Beach lifeguards and inshore rescue teams often reach a casualty by swimming, and arrive tired. They need a water rescue scooter: a small electric craft on which one rescuer lies prone, holds on with both hands and drives out through surf and shallows. A casualty in the water must find something to hold at either side. Swimmers, ropes and sand will be close to the drive, so nothing that turns may be within reach of fingers or feet. The drive must stop when the rescuer parts from the craft.

Two people carry it from a vehicle over sand. It is used in salt water and strong sun, rinsed, and charged on the team's existing chargers. Crews must be able to reach the battery on the beach and the drive in a workshop.

The maker is a builder of small craft with a general shop for plastics, metal and assembly. Its usual suppliers offer castings, mouldings, sheet work, extrusions, printed parts, rubber goods, machining, coatings and electronics.

| Target or limit | Value |
|---|---|
| Volume | 100 a year |
| Rescuer, wholly aboard in the shallows | 90 kg, 900 N on the deck |
| Static thrust | at least 200 N |
| Run time at 1.9 kW from the battery | 0.5 h |
| Battery voltage, to suit the chargers | 46.8 V nominal |
| Protection of the electrics | IP68 |
| Length | at most 1,400 mm |
| Width in use | at most 850 mm |
| Width in the vehicle | at most 720 mm |
| Height | at most 370 mm |
| Mass | at most 45 kg |
| Tow at the bow, forward | 2,000 N |
| Pull on each handgrip, aft | 400 N |
| Load on each side handhold, down | 400 N |

---

**What the water asks for**

Two load cases shape the craft. Under way the water carries about half the rescuer. In the shallows all 90 kg lies on the deck, and the craft must still float. That sets the volume: at 41 kg of craft plus 90 kg of rider I need about 131 kg of lift. The shells and side floats enclose about 139 L, or 142 kg in sea water, which leaves some 11 kg.

For thrust I compare a guarded propeller with a waterjet. For 200 N a 200 mm propeller needs ideally 200^1.5/√(2 × 1000 × 0.0314) = 360 W. A 65 mm jet at 8.2 m/s moves 27 kg/s, gives 27 × 8.2 = 220 N, and carries ½ × 27 × 8.2² = 910 W. The propeller wins on energy. But it hangs below the bottom, where it grounds in the shallows and turns beside the casualty's legs. I take the jet and pay in battery. A 50 mm outlet would need 1.2 kW in the jet for the same thrust, so I stay at 65 mm.

**Narrow in the van, wide in the surf**

The craft wants width for steadiness and a handhold, but the vehicle allows 720 mm. The shoulders are about 640 mm wide and the craft with floats 760 mm, so the floats can't stay on. Hinged floats, 70 mm thick and folded against the shoulders, would still make 640 + 140 = 780 mm. So each float slides off aft on a T-rail. A pin stops it forward, a spring plunger locks it, and a bracket carries its front.

At the float's outer edge the 400 N handhold load acts 141 mm outside the rail's root: 56 N m. The rail is 20 mm wide, so its four M6 screws work 10 mm from its edge and pull 56/0.010/4 = about 1.4 kN each if they share evenly. They clamp deck and hull to an aluminium bar inside, and two webs a side spread the moment to deck, bottom and stringer.

**Shells**

A rotomoulded polyethylene hull would come in one piece, but adhesive doesn't hold on polyethylene, and I want to bond in every frame. Glass laminate bonds well but occupies a mould for hours per shell. At 100 a year I choose vacuum-formed ASA, 3.5 mm, which stands sun and bonds. Deck and stern shroud lap 25 mm over the hull like a box lid, on a bed of adhesive. Frames are routed from ASA plate, mostly 8 and 12 mm. The floats must be hollow and closed, and nothing is bonded to them, so they are rotomoulded in HDPE with screwed fittings. Their threaded inserts sit in blind sockets, so no screw opens the float.

Grips, hatch, coaming and pod follow the curved deck, and the caps follow the floats. They are printed in PA12, which needs no tool for each hand. The tow eye is an M10 U-bolt through a 25 mm knee behind the stem. I estimate about 22 MPa in the knee at 2,000 N, still to be tested. An aluminium frame under the deck ties the four feet of the grips together.

**The drive line**

Everything turns on one axis, 85 mm above the ground, with controller, motor, shaft and pump in a row and the battery above the motor and duct. This keeps the height to about 330 mm.

The intake rises at 35 degrees to a 110 mm bore. A three-blade impeller runs with 0.5 mm tip gap, and seven vanes take out the swirl ahead of the nozzle. I estimate 5.1 N m at 3,100 rpm for 220 N. The 90 × 70 motor is rated at 6 N m, and the controller's 100 A gives 9.5 N m for bursts up to 3,800 rpm. The motor suits the impeller's speed, so there is no gearbox, only a jaw coupling good for 12 N m. The shaft is weakest at its keyway, which leaves a 9.5 mm round: at 9.5 N m that sees 16 × 9.5/(π × 0.0095³) = 56 MPa, about half of what 316 steel bears in shear. Notch and fatigue still have to be worked out.

The pump's pressure, ½ × 1000 × 8.2² = 34 kPa, pushes on the ring between hub and bore with about 270 N. A 6001 bearing with a static rating of about 2 kN takes it, and its screwed cap passes it to the bell housing and duct.

The duct is sand-cast in A356 round one core. The plastic bottom grows more than aluminium: over the 231 mm sole and 25 K, 231 × 72 × 10⁻⁶ × 25 = 0.4 mm. A rigid bond would fight that, so sole and flange lie on 0.8 mm of elastic polyurethane.

The pump stands in an open tunnel, and the stern on either side stays dry. A slotted grate below and a barred guard behind the nozzle keep hands out. The impeller is investment-cast. The stator with its nozzle is printed, then its pilot, flange and hub are machined in one set-up, so that the tail bearing lies in line.

**Power, heat and leads**

Thirteen lithium-ion cells in series give 46.8 V, and 54.6 V when full, so switches rated for 60 V will do. With 23 Ah the pack weighs about 6 kg and holds 1,076 Wh. Where it sits, its case of 94 × 220 × 112 mm just passes the hatch; 13 mm further aft it could be about 110 mm wide. It sits in a sealed tub under the hatch, with the main switch and fuses. Four quarter-turn latches open the hatch with a coin.

Power leads run through glands to a milled controller box on the belly plate, which gives its heat to the sea. Water bled from the pump cools the motor through 6 mm hoses that pass through the webs, and leaves in the tunnel.

The red thumb button is hold-to-run, and the amber one steps the speed. Magnets work sensors through a closed wall, so the buttons open nothing to the water. A wrist lanyard pulls off a magnetic key, and the second pole of its switch cuts the contactor's coil without any software.

**Building and mending**

Belly frame and bow knee go into the hull first. The drive is built and leak-tested on the bench, together with the transom, and then bonded in. Stringers, webs, bars, foam and stern plate follow, then the fitted-out deck and the shroud. The deck brings battery and hatch with it. Rails, belly plate and floats go on last. For service the belly plate comes off with the controller. Once the pump has been stripped from astern, motor and shaft line come forward and out through the 168 × 290 mm opening.

**Check against the brief**

- Volume, 100 a year: two craft a week, not shown until the hours for bonding and assembly are worked out.
- Rescuer aboard: about 11 kg in reserve is under a tenth, on estimates, so floating isn't shown. Mass and volume, less the flooded duct, must be worked out, and the deck raised if they fall short. I estimate 20 MPa in the hatch ribs at 900 N, where PA12 bears 48. Both to be tested.
- Thrust: 220 N worked out, before the loss at the guard's bars. To be tested.
- Run time: 46.8 × 23/1,900 = 0.57 h. With 20 Ah it would be 936/1,900 = 0.49 h, missed by under a minute, and at 40 A a pack gives less than its rating. The larger pack costs some 0.8 kg. To be tested at that load.
- Voltage: met, 46.8 V.
- IP68: to be tested on the whole craft.
- Length about 1,240 mm, width 760 mm in use and about 640 mm without floats, height about 330 mm, against 1,400, 850, 720 and 370 mm: all met.
- Mass: my estimate is 37 kg, while the groups of pieces add up to about 41 kg. The heavier is under 45 kg by less than a tenth, so this isn't shown: the two must be reconciled and the craft weighed.
- Tow 2,000 N, grips 400 N, handholds 400 N: to be tested.
- Fingers and feet: the grate's slots are 8 mm wide and the guard's gaps at most 10 mm, which keeps hands and feet out. A slim finger can still enter, and the shaft turns about 75 mm above the grate's outer face. For slots of 9 mm ISO 13857 asks 80 mm; for 8 mm, 40 mm is enough even with children. So the drawing must make 8 mm the upper limit, with no plus tolerance. This costs a ninth of the slots' width, so thrust must be measured with them. To be tested.
- Stop when the rescuer parts from the craft: the lanyard does it, to be tested afloat.
- Ropes and sand: cord or hair under 8 mm can pass the grate and wind round the shaft, which still needs a fixed sleeve. Wear by sand: to be tested.
- Carrying by two: 41 × 9.81/2 = about 200 N upward at each float, to be tested.
- Salt and sun: ASA stands sun and an anode guards the pump, but the belly plate must still be wired to it.

The weak spots are these. Each float lifts only about 20 N and is no lifebuoy. A casualty who puts 100 N on its edge makes 38 N m, and the rider must shift some 85 mm the other way to balance it. To bear this with the rider lying still, each float, 0.32 m from the middle, would need 38/0.32 = about 120 N of lift, and would be too thick to hold. So the rider balances the craft as on a rescue board; how hard a casualty may pull must be found afloat before release, and taught to the crews. At 400 N he would have to shift some 340 mm, so the craft rolls over. This stays open: the floats must lift more, or the buyer must say what pull counts afloat. A rider lying too far aft sinks the stern at rest; the limit must be worked out and marked on the deck. There is no steering gear, so the rider steers by shifting weight. The foam is 27 L, so a flooded hull won't carry a rescuer. It should keep rescuer and casualty up while they hold on. Under water the plastics weigh next to nothing, but about 15 kg of metal still weighs some 11 kg and the battery 4 kg. The foam, at 50 kg/m³, lifts 27 × 0.975 = 26 kg. That leaves 11 kg, or about 110 N, where two buoyancy aids would give 100 N. Without the four blocks beside battery and duct it would be 17 L, and leave under 2 kg. To be tested with the hull flooded. The display faces the bow, for whoever readies the craft; under way the rider has three status lamps.

**Open points**

- Thrust with the grate's slots, and the flooded hull: each test holds up the release.
- Floating with the rescuer aboard, the roll under a casualty's pull of 400 N, the shaft's fixed sleeve and the belly plate's wire to the anode: each must be settled before release.
- Battery: its maker must confirm 23 Ah and 100 A in this case, which means 1,076 Wh in 2.3 L. This holds up the release too. If the case must grow, cradle, shelf and straps must follow, and beyond about 110 mm of width the hatch too.

design.py (build123d, millimetres) builds the pieces and their assembly, and ends with product, the parts list, where each made piece names the folder of its shop programs. Part 1 of 4:

FILE: design.py
"""Water rescue scooter: a prone-rider craft with an electric waterjet and two detachable wing floats.

The nose points to -y, port is +x, and the keel runners stand on z = 0.
"""

import math
from bisect import bisect_left
from functools import cache
from itertools import accumulate

from build123d import *


WALL = 3.5
SHEER = 120  # height of the lower edge of deck and shroud
LAP, LAP_GAP, HULL_DRAFT = 25, 0.8, 1 / 40  # both lap over the hull like a box's lid, on a bed of adhesive
RIM = SHEER + LAP
KEEL = 8  # height of the flat bottom
FLOOR = KEEL + WALL
TRANSOM_Y = 970  # aft end of the deck
STERN_Y = 1240
SIDE_X, SIDE_Z, SIDE_SLOPE = 239, 140, 1 / 30  # the flat of the side: a point on it, and its draft
BOND = 0.1  # bond line of the structural adhesive
BED = FLOOR + BOND

# The deck's lines, port half, one row a station from the nose aft. Each row runs from the centre line over
# dish floor, dish rim, spine edge, scoop (2), gunwale, flank, shoulder root, shoulder, its edge and side to the hem.
DECK_LINES = [
    [(0, 18, 90), (25, 18, 90), (48, 18, 90), (66, 18, 90), (78, 19, 90), (88, 20, 90), (110, 23, 90), (124, 32, 88), (127, 36, 87), (129, 38, 86), (131, 40, 84), (132, 42, 82), (133, 44, 80)],
    [(0, 20, 135), (25, 20, 135), (48, 20, 135), (66, 20, 135), (78, 21, 135), (88, 22, 135), (110, 25, 135), (125, 36, 120), (129, 41, 102), (131, 43, 96), (133, 45, 90), (134, 47, 85), (135, 49, 80)],
    [(0, 22, 172), (25, 22, 172), (48, 22, 172), (66, 22, 172), (78, 23, 171), (88, 24, 170), (108, 28, 168), (126, 41, 140), (133, 47, 102), (135, 49, 96), (137, 51, 90), (138, 53, 85), (139, 55, 80)],
    [(0, 39, 186), (25, 39, 186), (48, 39, 186), (66, 39, 186), (78, 39, 185), (88, 40, 184), (109, 43, 182), (132, 50, 148), (138, 55, 102), (140, 57, 96), (142, 59, 90), (143, 61, 85), (144, 63, 80)],
    [(0, 75, 201), (25, 75, 201), (48, 75, 201), (68, 75, 200), (86, 75, 199), (102, 75, 198), (126, 75, 196), (152, 72, 152), (157, 73, 102), (160, 76, 96), (163, 79, 90), (165, 81, 85), (167, 83, 80)],
    [(0, 115, 218), (25, 115, 218), (48, 115, 217), (70, 115, 216), (100, 113, 214), (126, 111, 212), (153, 107, 209), (169, 96, 152), (175, 99, 100), (193, 112, 92), (207, 124, 86), (211, 130, 83), (213, 136, 80)],
    [(0, 150, 231), (25, 150, 231), (48, 150, 230), (70, 148, 228), (108, 142, 224), (142, 136, 220), (172, 132, 215), (180, 117, 160), (208, 139, 94), (250, 159, 88), (318, 164, 84), (321, 180, 82), (322, 190, 80)],
    [(0, 172, 238), (25, 172, 238), (48, 172, 238), (68, 172, 237), (112, 163, 230), (152, 155, 225), (185, 149, 219), (190, 130, 184), (214, 148, 140), (252, 163, 134), (316, 166, 130), (319, 181, 122), (322, 196, 80)],
    [(0, 183, 240), (25, 183, 240), (48, 183, 240), (65, 183, 240), (106, 180, 234), (158, 172, 228), (195, 163, 222), (200, 152, 206), (216, 156, 190), (252, 168, 186), (314, 170, 184), (317, 185, 172), (321, 202, 80)],
    [(0, 186, 261), (25, 186, 261), (48, 186, 261), (63, 187, 260), (98, 194, 236), (164, 188, 229), (205, 179, 226), (211, 175, 215), (222, 174, 208), (255, 181, 205), (313, 186, 203), (316, 197, 189), (320, 210, 80)],
    [(0, 202, 266), (25, 202, 266), (48, 202, 266), (69, 203, 265), (103, 212, 232), (172, 208, 226), (216, 201, 231), (222, 199, 219), (232, 199, 212), (263, 207, 206), (313, 216, 202), (315, 219, 189), (319, 224, 80)],
    [(0, 244, 279), (24, 244, 279), (46, 244, 279), (84, 240, 277), (118, 244, 220), (184, 242, 214), (233, 238, 240), (238, 238, 224), (245, 238, 217), (272, 245, 208), (310, 255, 201), (312, 255, 188), (316, 255, 80)],
    [(0, 262, 285), (26, 265, 286), (50, 275, 289), (94, 272, 285), (130, 278, 216), (194, 277, 210), (243, 275, 251), (246, 275, 231), (252, 275, 223), (275, 285, 211), (306, 295, 201), (308, 295, 188), (312, 295, 80)],
    [(0, 274, 275), (52, 296, 275), (66, 306, 297), (103, 305, 291), (140, 312, 216), (200, 312, 213), (246, 310, 256), (249, 310, 235), (254, 312, 227), (274, 322, 213), (300, 338, 201), (302, 338, 188), (306, 338, 80)],
    [(0, 350, 275), (74, 352, 271), (84, 358, 306), (115, 360, 296), (154, 364, 224), (206, 364, 221), (246, 360, 260), (249, 362, 238), (254, 366, 228), (266, 376, 215), (284, 392, 201), (286, 392, 188), (290, 392, 80)],
    [(0, 425, 283), (76, 425, 281), (96, 428, 312), (136, 422, 298), (172, 426, 240), (211, 426, 236), (242, 425, 263), (245, 428, 242), (249, 432, 229), (255, 440, 216), (263, 455, 201), (265, 455, 188), (269, 455, 80)],
    [(0, 495, 296), (78, 495, 294), (106, 497, 313), (162, 480, 292), (190, 488, 258), (214, 490, 251), (237, 492, 265), (240, 494, 246), (242, 497, 232), (244, 502, 216), (245, 512, 200), (246, 512, 170), (249, 512, 80)],
    [(0, 560, 307), (78, 560, 304), (118, 560, 308), (192, 548, 281), (205, 552, 267), (216, 553, 262), (227, 555, 264), (231, 556, 247), (234, 558, 232), (236, 560, 216), (237, 564, 200), (238, 564, 170), (241, 564, 80)],
    [(0, 620, 315), (72, 620, 312), (128, 620, 304), (188, 612, 281), (201, 612, 273), (210, 612, 267), (217, 612, 261), (225, 614, 244), (230, 616, 229), (234, 618, 214), (237.5, 620, 185), (238.5, 620, 155), (241, 620, 80)],
    [(0, 690, 322), (68, 690, 319), (124, 690, 302), (168, 690, 278), (183, 690, 266), (195, 690, 254), (203, 690, 244), (212, 690, 230), (221, 690, 216), (229, 690, 201), (238, 690, 170), (238.5, 690, 155), (241, 690, 80)],
    [(0, 790, 329), (64, 790, 325), (120, 790, 304), (160, 790, 279), (177, 790, 264), (190, 790, 250), (201, 790, 237), (213, 790, 222), (224, 790, 207), (233, 790, 194), (238, 790, 170), (238.5, 790, 155), (241, 790, 80)],
    [(0, 890, 331), (62, 890, 326), (118, 890, 305), (157, 890, 280), (174, 890, 265), (189, 890, 250), (202, 890, 235), (214, 890, 219), (225, 890, 204), (233, 890, 191), (238, 890, 170), (238.5, 890, 155), (241, 890, 80)],
    [(0, 1010, 327), (62, 1010, 323), (118, 1010, 303), (157, 1010, 279), (174, 1010, 264), (189, 1010, 249), (202, 1010, 233), (214, 1010, 217), (225, 1010, 202), (233, 1010, 189), (238, 1010, 170), (238.5, 1010, 155), (241, 1010, 80)],
]
DISH_RIM, SPINE_EDGE, GUNWALE, SHOULDER_EDGE = 2, 3, 6, 10
CREASES = {DISH_RIM: (-9, 0), SPINE_EDGE: (-9, 0, 9), GUNWALE: (-18, 15), SHOULDER_EDGE: (-16, 0)}  # reach of each blend

# The hull's waterlines: height, and the share of the way from the side in to the flat bottom, at the bow and amidships
WATERLINES = [(96, 0.115, 0.02), (85, 0.21, 0.03), (62, 0.42, 0.08), (35, 0.67, 0.23), (KEEL, 0.92, 0.63), (KEEL, 1, 1)]
BOTTOM_X, BOTTOM_Y, BOW_Y, SHELF_X, SHELF_BLEND = 152, 170, 20, 244, 15  # half width and start of the flat bottom; stem; root of the shoulders, and its blend

# Stern shroud: stations along y, and the port half of the first and the last section as (x, z)
STERN_STATIONS = [(950, 0, 0), (985, 0, 0), (1008, 0, 0), (1075, 0.32, 0.3), (1145, 0.62, 0.68), (1205, 0.87, 1), (1235, 0.99, 1), (1265, 1.1, 1)]  # y, fall, tuck
SHROUD_FRONT = [(0, 327), (62, 323), (118, 303), (157, 279), (189, 249), (217, 214), (237, 186), (238.5, 155), (241, 80)]
SHROUD_END = [(0, 245), (60, 245), (115, 245), (150, 238), (173, 215), (192, 186), (205, 160), (207, 145), (209, 75)]
STERN_SEAM = 1

# ---- Frame
PLATE, THIN_PLATE = 12, 8  # transom, stern plate, webs and belly frame; stringers, saddle and switch shelf
CLEAT, CLEAT_WIDTH = 20, 22
CLEAT_Y, STERN_PLATE_Y = TRANSOM_Y + BOND, 1224
RELIEF = 4.5  # radius with which the router runs past an inside corner
TRANSOM_WINDOWS = [((145, 135), (95, 165)), ((-145, 135), (95, 165)), ((0, 245), (130, 80))]  # middle and size
TUNNEL_X, TUNNEL_Z, TUNNEL_WALL = 74, 180, 6  # the pump lies in an open tunnel; the stern round it is dry
STRINGER_X, STRINGER_Y, STRINGER_TOP = 74, 522, 147
TUB_PAD = (THIN_PLATE, 290, 4)  # sponge between each stringer and the battery tub
STRINGER_WINDOWS = [(590, 90), (725, 110), (875, 100)]  # y and length
WEBS_Y, WEB_TOP, WEB_WINDOW = (650, 800), 165, ((150, 85), (85, 80))
HOSE_X, HOSE_Z, HOSE_HOLE = 93, 129, 8  # the cooling hoses run through the webs
LIMBER_X, LIMBERS_Y, LIMBER_R = 105, (565, 918), 12  # the bilge drains aft through these, to two bungs
KNEE, KNEE_DEPTH, KNEE_LAP = 25, 35, 24  # thickness; its back, from the outside of the stem; lap on the belly frame
RUNNER_X, RUNNER_Y, RUNNER_WIDTH, RUNNER_LENGTH = 135, 250, 16, 700
SADDLE_Y, SADDLE_PLAY = 530, 0.5
SIDE_FOAM = [(112, BED), (145, BED), (206, BED + 61), (206, 190), (112, 190)]
SIDE_FOAM_Y, SIDE_FOAM_LENGTH = 320, 320
STERN_FOAM = [(TUNNEL_X + TUNNEL_WALL + BOND, 45), (137, 45), (177, 85), (177, 182), (137, 222), (TUNNEL_X + TUNNEL_WALL + BOND, 222)]
STERN_FOAM_LENGTH = 245
BAY_FOAM = [*SIDE_FOAM[:3], (206, 210), (176, 240), (112, 240)]
BAY_FOAM_Y, BAY_FOAM_LENGTH = (725, 882), 130  # between the webs, and between the rear web and the transom

# ---- Wings
WING_Z, WING_FRONT, WING_REAR = 150, 201, 872
WING_HALF, WING_CROWN_X, WING_CROWN_R, WING_TIP_R = 35, 258, 440, 22  # half thickness, and the arcs of the lens section
WING_WAIST = [(185, -3), (260, -9), (390, -14), (550, -22), (670, -11), (770, -4), (835, -4), (888, -13)]  # y, shift of the tip
WING_ROOT = [(322, 150), (318, 255), (306, 345), (287, 410), (269, 458), (250, 520), (241, 590), (241, 680), (241, 900)]
WING_GROOVES = [(553, 6, 309, 2), (858, 6, 281, 8)]  # y, radius, x where it runs out, rise in degrees
POCKET_AT, POCKET_SIZE, POCKET_FALL, POCKET_RIB = (315, 262, 174), (34, 19), 8, (8, 3.5, 46)  # middle of its floor, half axes, degrees; radius, height and length of its rib
CAP, CAP_TONGUE, CAP_SEAT = 8, 28, 14  # thickness; length of its tongue under the wing, and the tongue's face below the middle
CAP_SCREWS_X, CAP_HOLE = {"front": (343,), "rear": (322, 346)}, (6.2, 11.5)  # hole and counterbore
CAP_SLOT = [(324, 19), (338, 16.5), (357, 12.5)]  # x, and height over the middle
CAP_SLOT_WIDTH, CAP_BAR_X, CAP_BAR = 5, 339.5, (37, 15)

# Rail and track, across the side (u) and up it (v)
RAIL_Z, RAIL_Y, RAIL_LENGTH = 137, 725, 270
RAIL_SCREWS = (4, 75)  # count and pitch; they clamp deck and hull to the backing bar
RAIL_SECTION = [(0, 10), (3, 10), (3, 6), (8, 6), (8, 10), (16, 10)]
RAIL_HEAD_U, RAIL_FACE = 12, 16
TRACK_LENGTH, TRACK_TOP, TRACK_BOTTOM, TRACK_BACK, TRACK_FLANGE, TRACK_WALL, TRACK_PLAY = 250, 14, -26, 20, 52, 4, 0.3
TRACK_ROWS, TRACK_PITCH = [(27, 4), (45, 3)], 70  # u and count of each row of screws
TRACK_SLOT = (8.5, 6)  # the screws lie in slots, because a wing's shrinkage scatters by 1 %
WING_INSERT, WING_INSERT_THREAD, INSERT_COVER = (8, 11), 9.5, 3  # each is melted into a blind socket, so that no screw opens the float
WING_VENT, WING_PLUG = (30, 165), (10, 16, 2)  # u, and the way ahead of the track's middle; stem, flange and its thickness
REST_Y, REST_LENGTH, REST_SCREWS = 456, 60, (2, 36)  # a bracket under the front of each wing
REST_LEG, REST_WALL, REST_REACH = 16, 4, 16
BACKING_U = -18  # inner face of the backing bars
LOCK_TRAVEL = 4

# ---- Grips: front and rear edge of the top face, and the thickness, from the spine out to the gunwale
GRIP_LINES = [
    ((76, 234, 297), (89, 272, 303), 21), ((106, 232, 298), (112, 273, 304), 24), ((136, 229, 296), (138, 270, 302), 15),
    ((168, 226, 286), (173, 265, 293), 11), ((193, 220, 270), (200, 256, 280), 12), ((205, 209, 251), (216, 245, 262), 13),
    ((210, 197, 232), (224, 234, 242), 16), ((212, 190, 212), (226, 227, 220), 18),
]
GRIP_BEVEL, GRIP_LAND = 0.5, 4  # the underside narrows by this share of the thickness on each side
GRIP_RIBS, RIB_FIRST, RIB_STEP, RIB_HEIGHT, RIB_WIDTH = 5, 61, 9, 3, 9  # places in sixteenths of a station
GRIP_BOLTS = {"spine": (89, 253, 100), "gunwale": (209, 218, 50)}  # x, y and length
GRIP_FOOT, GRIP_LEAD = 12.5, (94, 267)  # width of the foot on the spine; hole for the sensor's lead
GRIP_FOOT_LAND = 2  # the foot is so much wider outboard, where it seals the deck's slot
GRIP_TOE, GRIP_TOE_RISE = (98, 257, 267), 30  # the foot ends square to the spine's flank: a point on that face, and its rise outboard
GRIP_FRAME_Z, GRIP_FRAME, POST_D, GRIP_HOLE, GUNWALE_HOLE = 196, 4, 20, 7, (4, 4.5)
GRIP_PATCH = (150, 235), (170, 110)  # middle and size of the part of the deck that a grip stands on
BUTTON_AT, BUTTON_TILT = (110, 251, 300), 8.5
BUTTON_D, BUTTON_PROUD, BUTTON_DEPTH, BUTTON_TRAVEL = 22, 4, 10, 3
BUTTON_PIN, BUTTON_PIN_Z, BUTTON_WAIST, BUTTON_POCKET_Z, MAGNET_Z = 3, -6.5, 17, -1.5, -9
BUTTON_FLOOR, SENSOR_Z, SENSOR_D, SENSOR_LENGTH, SENSOR_TIP = -13.5, -17.5, 4.8, 16, 5  # the tip reaches so far past the button's axis
SPRING_D, SPRING_WIRE, SPRING_FREE = 10, 0.8, 18
FLUTE_D, FLUTE_PCD, FLUTE_Z = 7, 20, -3  # sand falls clear of the button into four flutes, two of which drain
DRAIN_BORE, DRAIN_LEAN = 6, 25  # the front drain leans aft, clear of the grip's bevel

# ---- Pod, slot, lamps and bow
POD_Y, POD_WIDTH, POD_LENGTH, POD_TOP, POD_FALL, POD_WALL = 343, 128, 68, 308.5, 11, 2.5
WINDOW_WIDTH, WINDOW_HEIGHT, WINDOW_Z, PANE = 122, 28, 292.5, 3
STATUS_LAMPS, STATUS_D = [(-31, 357.5), (0, 360), (31, 357.5)], 13
POD_OPENING_Y, POD_OPENING = 372, (42, 19)  # an ellipse, by its half axes
POD_BOARD_Z, POD_BOARD_HOLES = 284, [(-16, 2), (16, 2)]
POD_BOARD = [(20, -16), (38, -7), (38, 7), (20, 16), (-20, 16), (-38, 7), (-38, -7), (-20, -16)]  # it drops out through the opening
SLOT_Y, SLOT_Z, SLOT_WIDTH, SLOT_DEPTH, SLOT_LEAN = 183.5, 247.5, 96, 9, 25
LAMP_AT, LAMP_AXIS, LAMP_D, LENS_D = (199, 135, 153), (0.63, -0.76, 0.16), 54, 51
LAMP_DEPTH, LAMP_FLOOR, LENS_RIM, LENS_SEAL = 22, 13, 3, 0.8
LENS_THREAD, LENS_PLUG, LENS_RELIEF = 46, 6, 1.5  # M46 x 1
LAMP_TAPER, LAMP_COLLAR_D = 6, 68
LAMP_BOARD_D, LAMP_BOARD_PITCH = 40, 30
BOSS_Z, BOSS_D, BOSS_HEIGHT = 133, 32, 11
EYE_Y, EYE_ROD, EYE_SPAN, EYE_RISE, EYE_LEG, EYE_THREAD, EYE_PLATE = 78, 10, 32, 9, 54, 61, 4
LANYARD_Y, LANYARD_Z, LANYARD_SWITCH = 555, 204, (16, 26, 22, 2)  # under the rider's left arm; barrel and flange, each by diameter and length
LANYARD_SEAL, LANYARD_SEAL_FITTED = 3, 2.4  # thick, because the flank is curved

# ---- Hatch: an egg of four arcs, on a plane that rises aft
HATCH_Y, HATCH_Z, HATCH_TILT, HATCH_GAP = 683, 300, 4.5, 2.6
EGG_FRONT, EGG_REAR, EGG_SIDE_R = (-117, 46), (90, 73), 238  # centre and radius of the two ends
LEDGE, LEDGE_WIDTH, GASKET, GASKET_SHEET = 5, 10, 4, 6  # the sponge gasket as squeezed and as cut
HATCH_RIB, HATCH_RIB_DROP = 5, 16  # the ribs reach so far down into the opening, and hold the rim on the gasket between the latches
STUDS = [(45, -88), (45, 92)]
STUD_HEAD, STUD_TOP, STUD_SEAT = 30, 16, 12
STUD_BORE, STUD_D, STUD_GROOVE, STUD_FLATS, STUD_RING_Z = 12, 11.9, 9, 9, 4
STUD_LEAD_IN, STUD_LEAD_ANGLE = 2.5, 20  # the cone that leads each O-ring into its bore, to ISO 3601-2
LEDGE_RAMP = (6, 2.5)  # width and rise of the chamfer on which the tongues draw the hatch down
TONGUE, TONGUE_REACH, TONGUE_TAIL, TONGUE_STOP = 3, 33, 6, 13.5
TONGUE_ROOM = 19  # the ribs are cut back so far from each stud, for the tongue's tail

# ---- Battery tub, belly plate and controller box
TUB_TOP, TUB_FLOOR, TUB_WALL, TUB_SIZE, TUB_FLANGE, TUB_DRAFT, TUB_R = 269, 153, 3, (196, 340), (228, 372), 3, 30
WASHER = 1.2  # the 1.5 mm rubber washers under glands and screws, as fitted
RUBBER, RUBBER_SHEET = 1.6, 2  # the flat gaskets, as fitted and as cut
BATTERY_SIZE, BATTERY_Y, CRADLE = (94, 220, 112), 680, 20
PLUG_SIZE, PLUG_Z = (44, 28, 16), 236
STRAP, STRAP_WIDTH, STRAP_PITCH = 1.5, 25, 120
BELLY_Y, BELLY_OPENING, BELLY_R = 349, (168, 290), 12  # controller, motor and shaft line come out through it for service
BELLY_LAND, BELLY_BORDER, BELLY_PLATE, BELLY_PITCH = 14, 25, 4, 68
BELLY_SPONGE, BELLY_STOP, BELLY_STOP_D = 3, 2.1, 8  # the plate's gasket as cut; the plate lands on the flanges of the inserts, which set its squeeze
BOX_SIZE, BOX_Y, BOX_WALL, BOX_FLOOR, BOX_R, BOX_CORNER, LID = (160, 220, 56), 381, 7, 7, 15, 6, 3
ESC_AT, ESC_SIZE, ESC_HOLES = (-10, -14), (96, 58, 28), (106, 44)
CONTACTOR_AT, CONTACTOR_SIZE, CONTACTOR_PITCH = (53, -68), (34, 36, 40), 46
LOGIC_AT, LOGIC_SIZE, LOGIC_HOLES, STANDOFF = (0, 60), (100, 72), (90, 62), 8
POWER_GLAND_Z, SIGNAL_GLAND_Z, MOTOR_LEADS_X, POWER_LEADS_X, SIGNAL_LEADS_X = 22, 43, (-31, -10, 10, 31), 53, (-42, -20.5, 20.5)
TUB_GLAND_X, TUB_GLAND_Z, SHELF_Y, SHELF_TOP = 22, 205, 610, 194
SWITCH_AT, SWITCH_SIZE, FUSE_AT, FUSE_SIZE = (0, 816), (48, 48, 26), (66, 693), (28, 70, 24)
CHARGE_FUSE_AT, CHARGE_FUSE_SIZE, DIODE_AT, DIODE_SIZE = (-66, 655), (20, 50, 18), (-66, 738), (20, 26, 12)
EAR, EAR_REACH = 3, 5.5  # thickness of a bought unit's screw ears, and the screw's distance from its case
BOARD = 1.6
LOGIC_PLUGS = {"contactor": (30, 27), "controller": (-20, 27), "harness": (36, -18), "probe": (36, 2), "lanyard": (36, 14)}
POD_PLUGS = {"harness": (0, 11), "strobe": (0, -1), "display": (-11, -10), "port button": (29, -1.5), "starboard button": (-29, -1.5), "port lamp": (24.5, 6), "starboard lamp": (-24.5, 6)}
DISPLAY_SIZE, STROBE_SIZE, PROBE_SIZE, PROBE_AT = (76, 19, 3.5), (90, 8, 6), (20, 24, 8), (-98, 560, BED)

# ---- Drive, along the jet's axis
JET_Z = 85
BORE, OUTLET, DUCT_WALL, TIP_GAP = 110, 65, 4, 0.5
DUCT_BEND_Y, DUCT_BEND_R, RAMP = 945, 170, 35
DUCT_BASE, DUCT_WIDTH, DUCT_FLANGE, DUCT_STOCK, DUCT_DRAFT, DUCT_LIP = (672, 903), 136, 17, 3, 1.3, 2.5
DUCT_BOND = 0.8  # sole and flange lie on an elastic adhesive, kept so thick by spacer beads, which lets hull and transom grow past the aluminium
DUCT_SOLE = FLOOR + DUCT_BOND
SHAFT_TUNNEL, DUCT_BOSS = 22, 72
GRATE_Y, GRATE_SIZE, GRATE, GRATE_HOLES = 782, (128, 222), 5, (100, 176)
GRATE_SLOTS, GRATE_SLOT, GRATE_PITCH, GRATE_TIE, GRATE_TIE_PITCH = 8, 8, 13, 7, 66
PUMP_PCD, PUMP_FLANGE, PILOT, HOUSING_D, HOUSING_LENGTH = 150, 8, 4, 126, 80
STATOR_Y = TRANSOM_Y + HOUSING_LENGTH
VANES, VANE_CAMBER, HUB_D, HUB_LENGTH, NOZZLE_LENGTH = 7, 16, 44, 40, 185
IMPELLER_Y, IMPELLER_LENGTH, BLADES, BLADE_WRAP, BLADE_PITCH = 995, 52, 3, 110, (72, 116)  # pitch at the leading and the trailing edge
BLADE_Z, BLADE_ROOT, BLADE_TIP = 13, 5.5, 3  # leading edge behind the hub's nose; thickness along the axis
JOURNAL, TAIL_JOURNAL, SHAFT_D, SHAFT_FLAT, SHAFT_Y, SHAFT_END = 12, 10, 15, 5, 692, 1084  # the lock nut on its end is tightened to 6 N m
BEARING_D, TAIL_BEARING_D, BEARING_W = 28, 26, 8  # 6001 and 6000
SEAL_D, SEAL_W = 26, 7  # DIN 3760, 15 x 26 x 7
HUB_BEARING_Y, CARTRIDGE_D, CONE_THREAD, CONE_LENGTH = 1062, 36, 30, 60
BOSS_Y, BELL_Y, BELL_WALL_Y, BELL_END = 735, 650, 723, 755
BELL_BORE, BELL_D, BELL_FLANGE, BELL_NOSE, BOSS_PCD, CAP_PCD = 70, 78, (98, 6), 36, 58, 37
TIE_PITCH, TIE_EDGE, YOKE, YOKE_BORE, COLLAR = 92, 10, 6, 84, 12  # four tie bolts, tightened to 5 N m, draw the motor onto the bell housing
COUPLING_Y, COUPLING_D, COUPLING_HUB, COUPLING_JAWS = 657, 30, 22, 12
KEY, KEY_LENGTH, KEY_DEPTH = 4, 16, 2.5  # DIN 6885 A
MOTOR_Y, MOTOR_LENGTH, MOTOR_D, JACKET_D, MOTOR_PCD = 526, 114, 108, 118, 99
STATOR_D, STACK_Y, STACK, ROTOR_D, ROTOR_BORE, STATOR_SHOULDER = 90, 551, 70, 54, 30, 85
SHIELD, DRIVE_SHIELD, LEAD_PCD = 6, 10, 64
LEAD_ANGLES = (-145.5, -108.5, -71.5, -34.5)
JACKET_RINGS, JACKET_PORT, JACKET_FLAT = (20, 94), 25, (58, 12)  # each port lies so far from the middle; radius and width of its flat
CHANNEL_D, CHANNEL_WIDTH, CHANNEL_LEAD, GALLERY = 100, 6, 10, 8.5  # the water runs along a helix between two galleries, fast enough to carry air and sand
BLEED_Y, HOUSING_CLEAR, SEAT_CONE = 1040, 0.3, 4  # the housing stands clear of the transom; length of the impeller's cone seat
HOSE_D, ELBOW_RISE, ELBOW_REACH, ELBOW_STUD, ELBOW_SEAL = 6, 8, 16, 5, 1
TRANSOM_GLANDS, VENT_AT, CHARGE_AT = [(45, 166), (-45, 166)], (45, 218), (-45, 218)
DRAINS, DRAIN_D, DRAIN_FLANGE = [(LIMBER_X, BED + 14), (-LIMBER_X, BED + 14)], 18, (24, 2)
SPACER_TUBE, SPACER_HOLE, SPACER_SHORT = (10, 1.5), 10.5, 0.3  # the bolts spring the stator's flange by so much before their washers land on the spacers
ANODE_AT, ANODE_SIZE, ANODE_WEB, SHAFT_ANODE = (-125, 110), (50, 12), 5, (25, 18)
GUARD_D, GUARD_PCD, GUARD_FLANGE, GUARD_BAR, GUARD_PITCH, NOZZLE_FLANGE = 104, 90, 4, (2.5, 12), 12.5, 8

# ---- Frames of reference

X, Y, Z = Vector(1, 0, 0), Vector(0, 1, 0), Vector(0, 0, 1)
BASE = (Align.CENTER, Align.CENTER, Align.MIN)
HANG = (Align.CENTER, Align.CENTER, Align.MAX)
SIDES = (1, -1)  # port, starboard


def tipped(degrees):
    """Straight up, tipped toward the nose."""
    return Z.rotate(Axis.X, degrees)


def at(origin, axis, x=None):
    """The place of a piece whose z runs along axis."""
    return Plane(origin, x_dir=x, z_dir=axis).location


def on_shaft(y):
    """The place of a drive piece: its z points aft along the jet, its y down."""
    return at((0, y, JET_Z), Y, X)


def across(y):
    """A frame plane at y: its x is the craft's, its y points up, and it grows toward the nose."""
    return Plane.XZ.offset(-y)


def flip(point, side):
    return Vector(side * Vector(point).X, Vector(point).Y, Vector(point).Z)


def circle_of(pcd, count, start=45):
    return [(pcd / 2 * math.cos(a), pcd / 2 * math.sin(a)) for a in (math.radians(start + k * 360 / count) for k in range(count))]


def corners(size, middle=(0, 0)):
    return [(middle[0] + i * size[0] / 2, middle[1] + j * size[1] / 2) for j in (-1, 1) for i in (-1, 1)]


def row_of(count, pitch):
    return [(k - (count - 1) / 2) * pitch for k in range(count)]


HATCH = Plane((0, HATCH_Y, HATCH_Z), X, tipped(HATCH_TILT))
BUTTON = Plane(BUTTON_AT, X, tipped(BUTTON_TILT))
POD_ROOF = Plane((0, POD_Y, POD_TOP), X, tipped(-POD_FALL))
SLOT_FACE = Plane((0, SLOT_Y, SLOT_Z), X, tipped(90 - SLOT_LEAN))
RAIL = Plane((SIDE_X + 2 * BOND + (SIDE_Z - RAIL_Z) * SIDE_SLOPE, RAIL_Y, RAIL_Z), (1, 0, SIDE_SLOPE), -Y)
RAILS = [RAIL.location, Plane(flip(RAIL.origin, -1), flip(RAIL.x_dir, -1), Y).location]


# ---- Fair surfaces from a table of lines


def fair(points, steps, slope=False):
    """Points along the cubic spline that a row of control points guides, or its slopes there."""
    beyond = lambda a, b: tuple(2 * p - q for p, q in zip(a, b))
    guides, out = [beyond(points[0], points[1]), *points, beyond(points[-1], points[-2])], []
    for k in range((len(points) - 1) * steps + 1):
        span = min(k // steps, len(points) - 2)
        t = k / steps - span
        if slope:
            weights = (-3 * (1 - t) ** 2, 9 * t * t - 12 * t, -9 * t * t + 6 * t + 3, 3 * t * t)
        else:
            weights = ((1 - t) ** 3, 3 * t**3 - 6 * t * t + 4, -3 * t**3 + 3 * t * t + 3 * t + 1, t**3)
        out.append(tuple(sum(w * c for w, c in zip(weights, axis)) / 6 for axis in zip(*guides[span : span + 4])))
    return out


def mirrored(half):
    """A row from starboard to port, from its port half."""
    return [(-x, *rest) for x, *rest in half[:0:-1]] + list(half)


def surface(net, steps_across, steps_along):
    """Rows of (point, normal) on the surface that a net of lines guides."""
    along = lambda rows, slope=False: zip(*(fair(line, steps_along, slope) for line in zip(*rows)))
    rows, slopes = [fair(row, steps_across) for row in net], [fair(row, steps_across, True) for row in net]
    return [[(Vector(p), Vector(u).cross(Vector(v)).normalized()) for p, u, v in zip(*row)] for row in zip(along(rows), along(slopes), along(rows, True))]


def batten(points):
    return Edge.make_spline(points, parameters=list(range(len(points))))


def under(skin, inset, low, high, inside):
    """The solid between two corners of a box that lies within a surface, inset from it."""
    near = [(i, j) for i, row in enumerate(skin) for j, (p, _) in enumerate(row) if low[0] - 12 < p.X < high[0] + 12 and low[1] - 12 < p.Y < high[1] + 12]
    rows, columns = (slice(max(min(marks) - 2, 0), max(marks) + 3) for marks in zip(*near))
    sheet = Shell.make_loft([Wire([batten([p - n * inset for p, n in row[columns]])]) for row in skin[rows]]).face()
    box = Solid.make_box(*(Vector(high) - Vector(low)), Plane(low))
    return next(part for part in box.split(sheet, Keep.ALL) if part.is_inside(inside))


def hit(body, origin, direction):
    """Where a line from origin first meets a body, and the normal there."""
    found = body.find_intersection_points(Axis(origin, direction))
    return min(found, key=lambda pair: (pair[0] - Vector(origin)).length)


@cache
def deck_skin():
    net = []
    for row in DECK_LINES:
        points = []
        for k, point in enumerate(map(Vector, row)):
            for reach in CREASES.get(k, (0,)):
                way = Vector(row[k + (1 if reach > 0 else -1)]) - point
                points.append(tuple(point + way * min(abs(reach) / way.length, 0.5 if k == GUNWALE else 0.4)))
        net.append(mirrored(points))
    return surface(net, 3, 3)


@cache
def deck_body(inset=0, low=SHEER, end=TRANSOM_Y):
    return under(deck_skin(), inset, (-400, 0, low), (400, end, 400), (0, 500, 200))


@cache
def deck_patch(middle, size, inset=0):
    """A small block of the deck's body, for the pieces that are shaped to it."""
    (x0, y0), *_, (x1, y1) = corners(size, middle)
    return under(deck_skin(), inset, (x0, y0, GRIP_FRAME_Z - 10), (x1, y1, 400), (*middle, GRIP_FRAME_Z))


def rim_line(count=66):
    """The port half of the hull's rim, inside deck and shroud, as (point, outward normal), set closer in the bends."""
    deck, shroud = deck_body(WALL + LAP_GAP, RIM), shroud_body(WALL + LAP_GAP)
    edge = deck.faces().sort_by(Axis.Z)[0].edges().sort_by(SortBy.LENGTH)[-1]
    points = edge.positions([0.5 + math.copysign(k / 1200, (edge @ 1).X) for k in range(601)])
    ways = [(b - a).normalized() for a, b in zip(points, points[1:])]
    runs = list(accumulate(min(1 + 60 * (b - a).length, 3) for a, b in zip(ways[:1] + ways, ways)))
    side = [(points[k], ways[k].cross(Z)) for k in (bisect_left(runs, runs[-1] * k / count - 0.01) for k in range(1, count + 1))]
    stern = [hit(shroud, (400, y, RIM), -X) for y in range(TRANSOM_Y + 20, STERN_Y, 20)]
    stern = [(p, Vector(n.X, n.Y).normalized()) for p, n in stern]
    return [(Vector(0, points[0].Y, RIM), -Y), *side, *stern, *[(stern[-1][0] + Y * more, X) for more in (25, 60)]]


@cache
def hull_skin():
    """Waterlines from above the rim down to the flat bottom, each from stern to stern round the bow."""
    lines = []
    for p, out in rim_line():
        upright = [p + (out * HULL_DRAFT + Z) * (z - RIM) for z in (RIM + 26, RIM, SHEER, SHEER - 14)]
        overhang = max(p.X - SHELF_X, 0)
        shelf = overhang**2 / (overhang + SHELF_BLEND)
        side = Vector(upright[-1].X - 0.8 * shelf, upright[-1].Y + 0.35 * shelf)
        flat = Vector(BOTTOM_X * math.tanh(p.X / 130) / math.tanh(SIDE_X / 130), max(BOTTOM_Y + (p.Y - BOW_Y) * (TRANSOM_Y - BOTTOM_Y) / (TRANSOM_Y - BOW_Y), p.Y))
        aft = math.tanh(((p.Y - BOW_Y) / 230) ** 2)
        bilge = [side + (flat - side) * (bow + (middle - bow) * aft) + Z * z for z, bow, middle in WATERLINES]
        lines.append([tuple(point) for point in upright + bilge])
    return surface([mirrored(half)[::-1] for half in zip(*lines)], 1, 4)


@cache
def hull_body(inset=0, high=RIM, end=STERN_Y):
    rows = [[p - n * inset for p, n in row] for row in hull_skin()]
    for k, z in ((0, rows[0][0].Z), (-1, KEEL + inset)):
        rows[k] = [Vector(p.X, p.Y, z) for p in rows[k]]
    body = Solid.make_loft([Wire([batten(row), Edge.make_line(row[-1], row[0])]) for row in rows])
    return (body & Solid.make_box(800, end, high, Plane((-400, 0, 0)))).solid()


@cache
def shroud_skin():
    net = [mirrored([(a[0] + (b[0] - a[0]) * tuck, y, a[1] + (b[1] - a[1]) * fall) for a, b in zip(SHROUD_FRONT, SHROUD_END)]) for y, fall, tuck in STERN_STATIONS]
    return surface(net, 3, 3)


@cache
def shroud_body(inset=0, low=SHEER, start=TRANSOM_Y + STERN_SEAM, end=STERN_Y):
    return under(shroud_skin(), inset, (-300, start, low), (300, end, 400), (0, 1100, 200))


def slab(y0, y1, z0=0, z1=400):
    return Solid.make_box(900, y1 - y0, z1 - z0, Plane((-450, y0, z0)))


def inside_of(shell, plane, low=0, high=400, inset=0):
    """A shell's inside where a plane cuts it, between two heights and less the bond line, in that plane's coordinates."""
    sheet = Pos(0, (low + high) / 2) * Face.make_rect(3000, high - low)
    return plane.to_local_coords((shell(WALL + 2 * BOND + inset) & plane * sheet).face())


@cache
def beam(y):
    """Half the width of a frame at y, just under the hull's rim."""
    return max(v.X for v in inside_of(hull_body, across(y), 0, RIM - 1).vertices())


@cache
def frame_outline(lid, y):
    """A frame at y fills the hull, rests on its rim."""
    with BuildSketch(mode=Mode.PRIVATE) as outline:
        add([inside_of(lid, across(y), RIM + BOND), inside_of(hull_body, across(y), 0, RIM - 1)])
        with Locations((0, RIM - 1)):
            Rectangle(2 * beam(y), 1 + BOND, align=(Align.CENTER, Align.MIN))
    return outline.sketch


def egg(grow):
    """The hatch's outline, grown by so much."""
    (front_y, front_r), (rear_y, rear_r) = EGG_FRONT, EGG_REAR
    a, b, span = EGG_SIDE_R - front_r, EGG_SIDE_R - rear_r, rear_y - front_y
    along = (a * a - b * b + span * span) / (2 * span)
    centre = Vector(-math.sqrt(a * a - along * along), front_y + along)
    rim = lambda toward: centre + (Vector(toward) - centre).normalized() * (EGG_SIDE_R + grow)
    first, widest, last = rim((0, front_y)), rim((0, centre.Y)), rim((0, rear_y))
    with BuildSketch(mode=Mode.PRIVATE) as outline:
        with BuildLine():
            ThreePointArc(flip(first, -1), (0, front_y - front_r - grow), first)
            ThreePointArc(flip(last, -1), (0, rear_y + rear_r + grow), last)
            for side in SIDES:
                ThreePointArc(*(flip(p, side) for p in (first, widest, last)))
        make_face()
    return outline.sketch


def spin(profile, round_corners=()):
    """Revolves a profile of (r, z) about z; round_corners are (r, z, radius)."""
    with BuildSketch(Plane.XZ, mode=Mode.PRIVATE) as section:
        Polygon(*profile, align=None)
        for r, z, radius in round_corners:
            fillet(section.vertices().sort_by_distance((r, z))[0], radius)
    return Solid.revolve(section.sketch.face(), 360, Axis.Z)


def groove(r, root, z0, z1):
    return [(r, z0), (root, z0), (root, z1), (r, z1)]


def bores(places, d, depth):
    """Flat-bottomed holes, each from its place inward."""
    return [place * Solid.make_cylinder(d / 2, depth, Plane((0, 0, -depth))) for place in places]


def drilled(places, d, depth, tap=None, tap_depth=0, sink=0):
    """Drilled holes that end in the drill's point, each from its place inward; tapped or countersunk at the mouth."""
    mouth = [(tap / 2, 0), (tap / 2, -tap_depth), (d / 2, -tap_depth)] if tap else [(sink / 2, 0), (d / 2, (d - sink) / 2)] if sink else [(d / 2, 0)]
    hole = spin([(0, 0), *mouth, (d / 2, -depth), (0, -depth - 0.3 * d)])
    return [place * hole for place in places]


def through(places, d, depth=2 * WALL):
    """Holes through a shell, from outside it."""
    return bores([place * Pos(0, 0, depth) for place in places], d, 2 * depth + 1)


def facing_up(z, points):
    return [Pos(*p, z) for p in points]


def within(frame, places):
    return [frame * place for place in places]


def sunk(places, depth):
    return [place * Pos(0, 0, -depth) for place in places]


def facing_down(z, points):
    return [at((*p, z), -Z, X) for p in points]


def starboard(piece):
    with BuildPart() as other:
        add(mirror(piece, Plane.YZ, mode=Mode.PRIVATE))
    return other.part

# ---- Deck, hull and stern


def lamp_places():
    return [at(flip(LAMP_AT, side), flip(LAMP_AXIS, side), flip(LAMP_AXIS, side).cross(Z).normalized()) for side in SIDES]


@cache
def boss_place():
    return at(*hit(deck_body(), (0, 0, BOSS_Z), Y), X)


@cache
def eye_place():
    return at(*hit(hull_body(), (0, EYE_Y, 0), Z), X)


def eye_legs(rise=0):
    return [eye_place() * Pos(0, y, rise) for y in row_of(2, EYE_SPAN)]


@cache
def rest_places():
    """Frames like the rails', on the side of each shoulder."""
    point, normal = hit(deck_body(), RAIL.origin + RAIL.x_dir * 100 + Y * (REST_Y - RAIL_Y), -RAIL.x_dir)
    along = normal.cross(RAIL.y_dir).normalized()
    out = RAIL.y_dir.cross(along)
    return [at(flip(point + out * 3 * BOND, side), flip(along, side) * side, flip(out, side)) for side in SIDES]


def screw_row(u, count, pitch):
    return [at((u, 0, z), X) for z in row_of(count, pitch)]


def rail_screws(u):
    return [rail * place for rail in RAILS for place in screw_row(u, *RAIL_SCREWS)]


def rest_screws(u):
    return [rest * place for rest in rest_places() for place in screw_row(u, *REST_SCREWS)]


def lap_holes():
    """The holes that pass through deck and hull where they lap."""
    return through(lamp_places(), LAMP_D, 4 * WALL) + through(rail_screws(0) + rest_screws(0), 6.6, 3 * WALL)


@cache
def lanyard_place():
    point, normal = hit(deck_body(), (400, LANYARD_Y, LANYARD_Z), -X)
    return at(point, normal, Z.cross(normal).normalized())


def deck_openings():
    """What is routed out of the deck from above."""
    with BuildSketch(mode=Mode.PRIVATE) as openings:
        with Locations((0, HATCH_Y - 1)):
            add(egg(HATCH_GAP / 2))
        with Locations((0, POD_OPENING_Y)):
            Ellipse(*POD_OPENING)
        with Locations((0, SLOT_Y)):
            SlotOverall(SLOT_WIDTH, SLOT_DEPTH)
        for side in SIDES:  # under each grip, for its two bolts and the lead of its sensor
            bolt, lead = flip(GRIP_BOLTS["spine"][:2], side), flip(GRIP_LEAD, side)
            SlotCenterPoint((bolt + lead) / 2, lead, GRIP_HOLE)
            with Locations(flip(GRIP_BOLTS["gunwale"][:2], side)):
                Ellipse(*GUNWALE_HOLE)
    return openings.sketch


def make_deck():
    with BuildPart() as deck:
        add(deck_body())
        openings = extrude(Pos(0, 0, GRIP_FRAME_Z) * deck_openings(), 150, Z, mode=Mode.PRIVATE)
        holes = lap_holes() + through([boss_place()], 6.6) + through([lanyard_place()], LANYARD_SWITCH[0] + 0.5)
        add([deck_body(WALL, SHEER - 1), *openings.solids(), *holes], mode=Mode.SUBTRACT)
    return deck.part


def intake():
    """The ellipse in which the ramp of the duct meets the inside of the bottom."""
    slope = math.radians(RAMP)
    foot_y = DUCT_BEND_Y - DUCT_BEND_R * math.sin(slope) - (JET_Z - DUCT_BEND_R * (1 - math.cos(slope)) - FLOOR) / math.tan(slope)
    with BuildSketch(mode=Mode.PRIVATE) as mouth:
        with Locations((0, foot_y - 3)):
            Ellipse(BORE / 2, BORE / 2 / math.sin(slope) + 2)
    return mouth.sketch


def belly(grow):
    """The clear opening in the bottom, grown by so much."""
    with BuildSketch(mode=Mode.PRIVATE) as outline:
        RectangleRounded(*[size + 2 * grow for size in BELLY_OPENING], BELLY_R + grow)
    return outline.sketch


def hull_openings():
    with BuildSketch(mode=Mode.PRIVATE) as openings:
        add(intake())
        with Locations((0, BELLY_Y)):
            add(belly(BELLY_LAND + 0.5))
    return openings.sketch


def grate_screws(z):
    return facing_down(z, corners(GRATE_HOLES, (0, GRATE_Y)))


def make_hull():
    with BuildPart() as hull:
        add(hull_body())
        openings = extrude(hull_openings(), 20, Z, mode=Mode.PRIVATE)
        holes = through(grate_screws(KEEL), 6) + through(eye_legs(), 10.5) + lap_holes()
        add([hull_body(WALL, RIM + 1), *openings.solids(), *holes], mode=Mode.SUBTRACT)
    return hull.part


def make_stern_shroud():
    with BuildPart() as shroud:
        add(shroud_body())
        add(shroud_body(WALL), mode=Mode.SUBTRACT)
    return shroud.part


@cache
def make_port_bond():
    """The adhesive that fills the lap of deck and shroud on the hull, and the corner over the rim beside the stern plate."""
    fore = Solid.make_box(400, TRANSOM_Y + 1, LAP + 1, Plane((0, 0, SHEER - 1)))
    aft = Solid.make_box(300, STERN_Y - TRANSOM_Y, LAP, Plane((0, TRANSOM_Y, SHEER)))
    corner = Solid.make_box(20, PLATE, 2 * LAP, Plane((beam(STERN_PLATE_Y + PLATE) + BOND, STERN_PLATE_Y, RIM)))
    with BuildPart() as bond:
        add([deck_body(WALL + BOND) & fore, shroud_body(WALL + BOND, SHEER - 1, TRANSOM_Y - 1, STERN_Y + 1) & (aft + corner)])
        add(hull_body(-BOND, RIM + BOND), mode=Mode.SUBTRACT)
        add(lap_holes(), mode=Mode.SUBTRACT)
    return bond.part


def make_starboard_bond():
    return starboard(make_port_bond())


def make_keel_runner():
    with BuildPart() as runner:
        with BuildSketch():
            SlotOverall(RUNNER_LENGTH, RUNNER_WIDTH, rotation=90)
        extrude(amount=KEEL)
    return runner.part


# ---- Wings


def wing_section(y, shift, inset):
    """The lens: two crowned faces and a round tip, closed inboard of the hull's side."""
    crown, tip = WING_CROWN_R - inset, WING_TIP_R - inset
    centre = Vector(WING_CROWN_X + shift, WING_HALF - WING_CROWN_R)
    angle = math.acos(-centre.Y / (WING_CROWN_R - WING_TIP_R))
    top = [centre + Vector(math.sin(a), math.cos(a)) * crown for a in (-0.1, 0.1, angle)]
    bottom = [Vector(p.X, -p.Y) for p in top]
    nose = Vector(top[-1].X + tip * (1 - math.sin(angle)), 0)
    edges = [Edge.make_three_point_arc(*top), Edge.make_three_point_arc(top[-1], nose, bottom[-1]), Edge.make_three_point_arc(*bottom[::-1]), Edge.make_line(bottom[0], top[0])]
    return Pos(0, 0, WING_Z) * (across(y) * Wire(edges))


@cache
def wing_blank(inset=0):
    """The wing's lens, trimmed along the hull's side and shoulder, longer than wing and caps."""
    root = fair(WING_ROOT, 3)
    root = [Vector(p) + Vector(way).normalized().cross(Z) * inset for p, way in zip(root, fair(WING_ROOT, 3, True))]
    with BuildPart(mode=Mode.PRIVATE) as blank:
        add(Solid.make_loft([wing_section(y, shift, inset) for y, shift in fair(WING_WAIST, 2)]))
        with BuildSketch():
            with BuildLine():
                Spline(*root)
                Polyline(root[-1], (420, root[-1].Y), (420, root[0].Y), root[0])
            make_face()
        extrude(amount=250, dir=Z, mode=Mode.INTERSECT)
    return blank.part


def wing_grooves(grow):
    cutters = []
    for y, radius, end, rise in WING_GROOVES:
        top = hit(wing_blank(), (end, y, 300), -Z)[0]
        way = X.rotate(Axis.Y, -rise)
        cutters.append(Solid.make_cylinder(radius + grow, 170, Plane(top + Z * radius - way * 130, z_dir=way)))
    return cutters


def wing_pocket(grow):
    """The oval recess behind the front cap, with a rib along its floor."""
    floor, (radius, height, length) = Plane(POCKET_AT, X.rotate(Axis.Y, POCKET_FALL), Z.rotate(Axis.Y, POCKET_FALL)), POCKET_RIB
    spine = floor.offset(height - radius)
    with BuildPart(mode=Mode.PRIVATE) as pocket:
        with BuildSketch(floor.offset(-grow)):
            Ellipse(*[half + grow for half in POCKET_SIZE])
        extrude(amount=25)
        fillet(pocket.edges().sort_by(Axis.Z)[0], 2 + grow)
        with BuildSketch(spine):
            SlotCenterToCenter(length, 2 * (radius - grow))
            split(bisect_by=Plane.XZ)
        revolve(axis=Axis(spine.origin, spine.x_dir), mode=Mode.SUBTRACT)
    return pocket.part


def cap_screws(end, drop=0):
    y = WING_FRONT + CAP_TONGUE / 2 + 2 if end == "front" else WING_REAR - CAP_TONGUE / 2 - 2
    return facing_down(WING_Z - CAP_SEAT - drop, [(x, y) for x in CAP_SCREWS_X[end]])


def track_screws(v):
    return [at((u, v, z), -Y) for u, count in TRACK_ROWS for z in row_of(count, TRACK_PITCH)]


def wing_screws(drop=0):
    """Those of the port wing's track and caps, on its skin or so far outside it."""
    return [RAILS[0] * place for place in track_screws(TRACK_TOP - drop)] + cap_screws("front", drop) + cap_screws("rear", drop)


WING_VENT_HOLE = RAILS[0] * at((WING_VENT[0], TRACK_TOP, WING_VENT[1]), -Y)

@cache
def wing_body(inset=0):
    radius, depth = WING_INSERT[0] / 2 + inset, WING_INSERT[1] + min(inset, INSERT_COVER)
    socket = spin([(0, 1), (0, -depth), (radius, -depth), (radius, 1)], [(radius, -depth, inset)] if inset else [])
    with BuildPart(mode=Mode.PRIVATE) as body:
        add(wing_blank(inset))
        add(slab(WING_FRONT + inset, WING_REAR - inset), mode=Mode.INTERSECT)
        with BuildSketch(RAIL):  # the rebate for the track
            with Locations((TRACK_FLANGE + 5 + inset, TRACK_TOP + inset)):
                RectangleRounded(120, 120, 3 + inset, align=Align.MAX)
        extrude(amount=600, both=True, mode=Mode.SUBTRACT)
        with BuildSketch(Plane.YZ):  # the seats for the caps' tongues
            with Locations((WING_FRONT, WING_Z - CAP_SEAT - 30), (WING_REAR, WING_Z - CAP_SEAT - 30)):
                RectangleRounded(2 * (CAP_TONGUE + 4 + inset), 2 * (30 + inset), 3 + inset)
        extrude(amount=420, mode=Mode.SUBTRACT)
        add([wing_pocket(inset), *wing_grooves(inset)], mode=Mode.SUBTRACT)
        add([place * socket for place in wing_screws()], mode=Mode.SUBTRACT)  # the wall closes over each insert
    return body.part


@cache
def make_port_wing():
    with BuildPart() as wing:
        add(wing_body())
        add(wing_body(WALL), mode=Mode.SUBTRACT)
        add(through([WING_VENT_HOLE], WING_PLUG[0], WALL), mode=Mode.SUBTRACT)  # the mould's vent
    return wing.part


def make_starboard_wing():
    return starboard(make_port_wing())


@cache
def wing_cap(end):
    """An end plate of the wing's section, with a tongue that is screwed to the wing from below."""
    face, way = (WING_FRONT, -1) if end == "front" else (WING_REAR, 1)
    inner, outer = face + way * BOND, face + way * CAP
    with BuildPart(mode=Mode.PRIVATE) as cap:
        add(wing_blank())
        add(slab(*sorted((face - way * CAP_TONGUE, outer))), mode=Mode.INTERSECT)
        rim = cap.faces().sort_by(Axis.Y)[0 if way < 0 else -1].edges().sort_by(Axis.X)[1:]
        fillet(rim, 3 if way < 0 else 6)
        add(slab(*sorted((inner, face - way * 50)), WING_Z - CAP_SEAT), mode=Mode.SUBTRACT)
        if end == "front":
            with BuildSketch(across(outer).shift_origin((0, outer, WING_Z))):
                for up in (1, -1):
                    SlotArc(Edge.make_three_point_arc(*[(x, up * z) for x, z in CAP_SLOT]), CAP_SLOT_WIDTH)
            extrude(amount=-CAP, mode=Mode.SUBTRACT)
            with BuildSketch(Plane.XY.offset(WING_Z)):  # the raised bar between the slots
                with Locations((CAP_BAR_X, outer + 4)):
                    SlotOverall(*CAP_BAR)
                split(bisect_by=Plane.XZ.offset(-outer - 4), keep=Keep.TOP)
            bar = revolve(axis=Axis((0, outer + 4, WING_Z), X), mode=Mode.PRIVATE)
            add(bar & slab(outer - 10, outer + 1))
        else:
            extrude(RAIL * Pos(TRACK_FLANGE - 55, TRACK_TOP - 60) * Face.make_rect(120, 120), 600, both=True, mode=Mode.SUBTRACT)
        add(bores(cap_screws(end, 30), CAP_HOLE[0], 31) + bores(cap_screws(end, 30), CAP_HOLE[1], 30 - TRACK_WALL), mode=Mode.SUBTRACT)
    return cap.part


def make_port_front_cap():
    with BuildPart() as cap:
        add(wing_cap("front"))
    return cap.part


def make_starboard_front_cap():
    return starboard(wing_cap("front"))


def make_port_rear_cap():
    with BuildPart() as cap:
        add(wing_cap("rear"))
    return cap.part


def make_starboard_rear_cap():
    return starboard(wing_cap("rear"))


# ---- Grips, pod, lamps and hatch


def grip_stations(steps):
    """Along the grip: a plane on its top face (x across it, y into it), its width and its thickness."""
    rows = [(*front, *rear, thickness) for front, rear, thickness in GRIP_LINES]
    for row, slope in zip(fair(rows, steps), fair(rows, steps, True)):
        front, rear, way = Vector(row[:3]), Vector(row[3:6]), Vector(slope[:3]) + Vector(slope[3:6])
        inward = (rear - front).cross(way).normalized()
        yield Plane((front + rear) / 2, rear - front, (rear - front).cross(inward)), (rear - front).length, row[6]


def grip_inserts():
    """The mouths of the two inserts, into which the bolts reach 7."""
    return [at((x, y, GRIP_FRAME_Z - GRIP_FRAME + length - 7), -Z) for x, y, length in GRIP_BOLTS.values()]


def sensor_place(side=1):
    """Under the button's magnet, with its lead toward the hole in the spine."""
    middle = BUTTON.origin + BUTTON.z_dir * SENSOR_Z
    return at(flip(middle, side), flip(Vector(*GRIP_LEAD, middle.Z) - middle, side)) * Pos(0, 0, SENSOR_LENGTH / 2 - SENSOR_TIP)


BUTTON_PIN_X = BUTTON_WAIST / 2 + BUTTON_PIN / 2 + 0.2


@cache
def make_port_grip():
    with BuildPart() as grip:
        for plane, width, thickness in grip_stations(2):
            with BuildSketch(plane) as section:
                half = [(width / 2, 0), (width / 2, GRIP_LAND), (width / 2 - GRIP_BEVEL * thickness, thickness)]
                Polygon(*half, *[(-u, v) for u, v in half[::-1]], align=None)
                fillet(section.vertices(), 1.5)
        loft()
        for plane, width, _ in list(grip_stations(16))[RIB_FIRST::RIB_STEP][:GRIP_RIBS]:
            with BuildSketch(Plane(plane.origin, plane.z_dir, -plane.x_dir)) as rib:
                Polygon((-RIB_WIDTH / 2 - 2, 3), (-1.5, -RIB_HEIGHT), (1.5, -RIB_HEIGHT), (RIB_WIDTH / 2 + 2, 3), align=None)
                fillet(rib.vertices().group_by(Axis.Y)[0], 2)
            extrude(amount=width / 2 - 0.8, both=True)
        run = Vector(GRIP_LEAD) - Vector(GRIP_BOLTS["spine"][:2])
        with BuildSketch(Plane(Vector(*GRIP_LEAD, BUTTON_AT[2] - 3) - run / 2, run, Z)):  # the foot on the spine
            with Locations((0, -GRIP_FOOT_LAND / 2)):
                RectangleRounded(run.length + GRIP_FOOT, GRIP_FOOT + GRIP_FOOT_LAND, GRIP_FOOT / 2)
        foot = extrude(amount=-45, mode=Mode.PRIVATE)
        add(foot.split(Plane(GRIP_TOE, z_dir=Z.rotate(Axis.Y, -GRIP_TOE_RISE))))
        add(Pos(2 * BOND, 0, 2 * BOND) * deck_patch(*GRIP_PATCH), mode=Mode.SUBTRACT)
        well = bores([BUTTON.location * Pos(0, 0, 3)], BUTTON_D + 0.8, 3 - BUTTON_FLOOR)
        flutes = within(BUTTON.location, facing_up(FLUTE_Z, circle_of(FLUTE_PCD, 4)))
        leaning = flutes[2] * Pos(0, 0, BUTTON_FLOOR - FLUTE_Z) * Rot(DRAIN_LEAN, 0, 0) * Pos(0, 0, 2)
        drain = bores(flutes[1:], FLUTE_D, FLUTE_Z - BUTTON_FLOOR) + bores(flutes[:1], FLUTE_D, 26) + bores([leaning], DRAIN_BORE, 16)
        pin = bores([BUTTON.location * at((BUTTON_PIN_X, 25, BUTTON_PIN_Z), Y)], BUTTON_PIN + 0.1, 39)
        sensor = bores([sensor_place() * Pos(0, 0, 45)], SENSOR_D + 0.2, 45 + SENSOR_LENGTH / 2)  # potted
        lead = bores([Pos(*GRIP_LEAD, sensor_place().position.Z + 3.5)], 6, 30)
        inserts = bores(sunk(grip_inserts(), -20), 7, 20 + 10)
        add(well + drain + pin + sensor + lead + inserts, mode=Mode.SUBTRACT)
    return grip.part


def make_starboard_grip():
    return starboard(make_port_grip())


POD_R = POD_LENGTH / 2 + POD_WIDTH**2 / (8 * POD_LENGTH)


def pod_body(inset):
    with BuildPart(mode=Mode.PRIVATE) as body:
        with BuildSketch(Plane.XY.offset(POD_TOP - 50)):
            with Locations((0, POD_Y + POD_LENGTH - POD_R)):
                Circle(POD_R - inset)
            with Locations((0, POD_Y + (inset and PANE + 2))):
                Rectangle(2 * POD_R + 10, POD_LENGTH + 10, align=(Align.CENTER, Align.MIN), mode=Mode.INTERSECT)
        extrude(amount=60)
        split(bisect_by=POD_ROOF.offset(-inset), keep=Keep.BOTTOM)
        if not inset:
            fillet(body.faces().sort_by(Axis.Z)[-1].edges().sort_by(Axis.Y)[1:], 3)
    return body.part


def status_places():
    return [at((x, y, POD_TOP - (y - POD_Y) * math.tan(math.radians(POD_FALL))), POD_ROOF.z_dir, X) for x, y in STATUS_LAMPS]


def pod_board_screws(drop=0):
    return facing_down(POD_BOARD_Z + BOARD - drop, [(x, POD_OPENING_Y + y) for x, y in POD_BOARD_HOLES])


def make_pod():
    with BuildPart() as pod:
        add(pod_body(0))
        add(pod_body(POD_WALL), mode=Mode.SUBTRACT)
        add(bores(pod_board_screws(), 7, 15), mode=Mode.ADD)
        add(pod_body(0), mode=Mode.INTERSECT)
        with BuildSketch(across(POD_Y).shift_origin((0, POD_Y, WINDOW_Z))):
            RectangleRounded(WINDOW_WIDTH + 0.6, WINDOW_HEIGHT + 0.6, 4.3)
        extrude(amount=-PANE, mode=Mode.SUBTRACT)
        with BuildSketch(across(POD_Y).shift_origin((0, POD_Y, WINDOW_Z))):
            RectangleRounded(WINDOW_WIDTH - 8, WINDOW_HEIGHT - 6, 2)
        extrude(amount=-PANE - 3, mode=Mode.SUBTRACT)
        add(through(status_places(), STATUS_D + 0.2, POD_WALL) + bores(pod_board_screws(), 2.3, 10), mode=Mode.SUBTRACT)
        add(Pos(0, 0, BOND) * deck_patch((0, POD_Y + 35), (140, 100)), mode=Mode.SUBTRACT)
    return pod.part


def make_window():
    with BuildPart() as window:
        with BuildSketch():
            RectangleRounded(WINDOW_WIDTH, WINDOW_HEIGHT, 4)
        extrude(amount=PANE)
    return window.part


STATUS_LENS = [(0, -POD_WALL - 1.5), (STATUS_D / 2 + 1, -POD_WALL - 1.5), (STATUS_D / 2 + 1, -POD_WALL), (STATUS_D / 2, -POD_WALL), (STATUS_D / 2, 0), (STATUS_D / 2 - 0.4, 0.4), (0, 0.4)]


def make_status_lens():
    with BuildPart() as lens:
        add(spin(STATUS_LENS))
    return lens.part


SLOT_FOOT, SLOT_TOP = SLOT_Z - 18, SLOT_Z + 6  # the lens ends in a land 1 wide


def make_slot_insert():
    """The smoked lens of the strobe: a plug in the deck's slot, on a flange that is bonded under the deck."""
    with BuildPart() as insert:
        with BuildSketch(Plane.XY.offset(SLOT_FOOT)):
            with Locations((0, SLOT_Y)):
                RectangleRounded(SLOT_WIDTH + 12, SLOT_DEPTH + 12, 5)
        extrude(amount=30)
        add(Pos(0, BOND, -BOND) * deck_patch((0, SLOT_Y), (120, 40), WALL), mode=Mode.INTERSECT)
        with BuildSketch(Plane.XY.offset(SLOT_FOOT)):
            with Locations((0, SLOT_Y)):
                SlotOverall(SLOT_WIDTH - 0.6, SLOT_DEPTH - 0.6)
        plug = extrude(amount=SLOT_TOP - SLOT_FOOT, mode=Mode.PRIVATE)
        add(plug.split(SLOT_FACE.offset(-0.3), Keep.BOTTOM))
    return insert.part


LENS_Z = 1 - LENS_RIM  # the underside of the lens's rim
LAMP_SEAT = LENS_Z - LENS_SEAL
LAMP_RELIEF = (LAMP_SEAT - LENS_PLUG - 2, LAMP_SEAT - LENS_PLUG + 1)
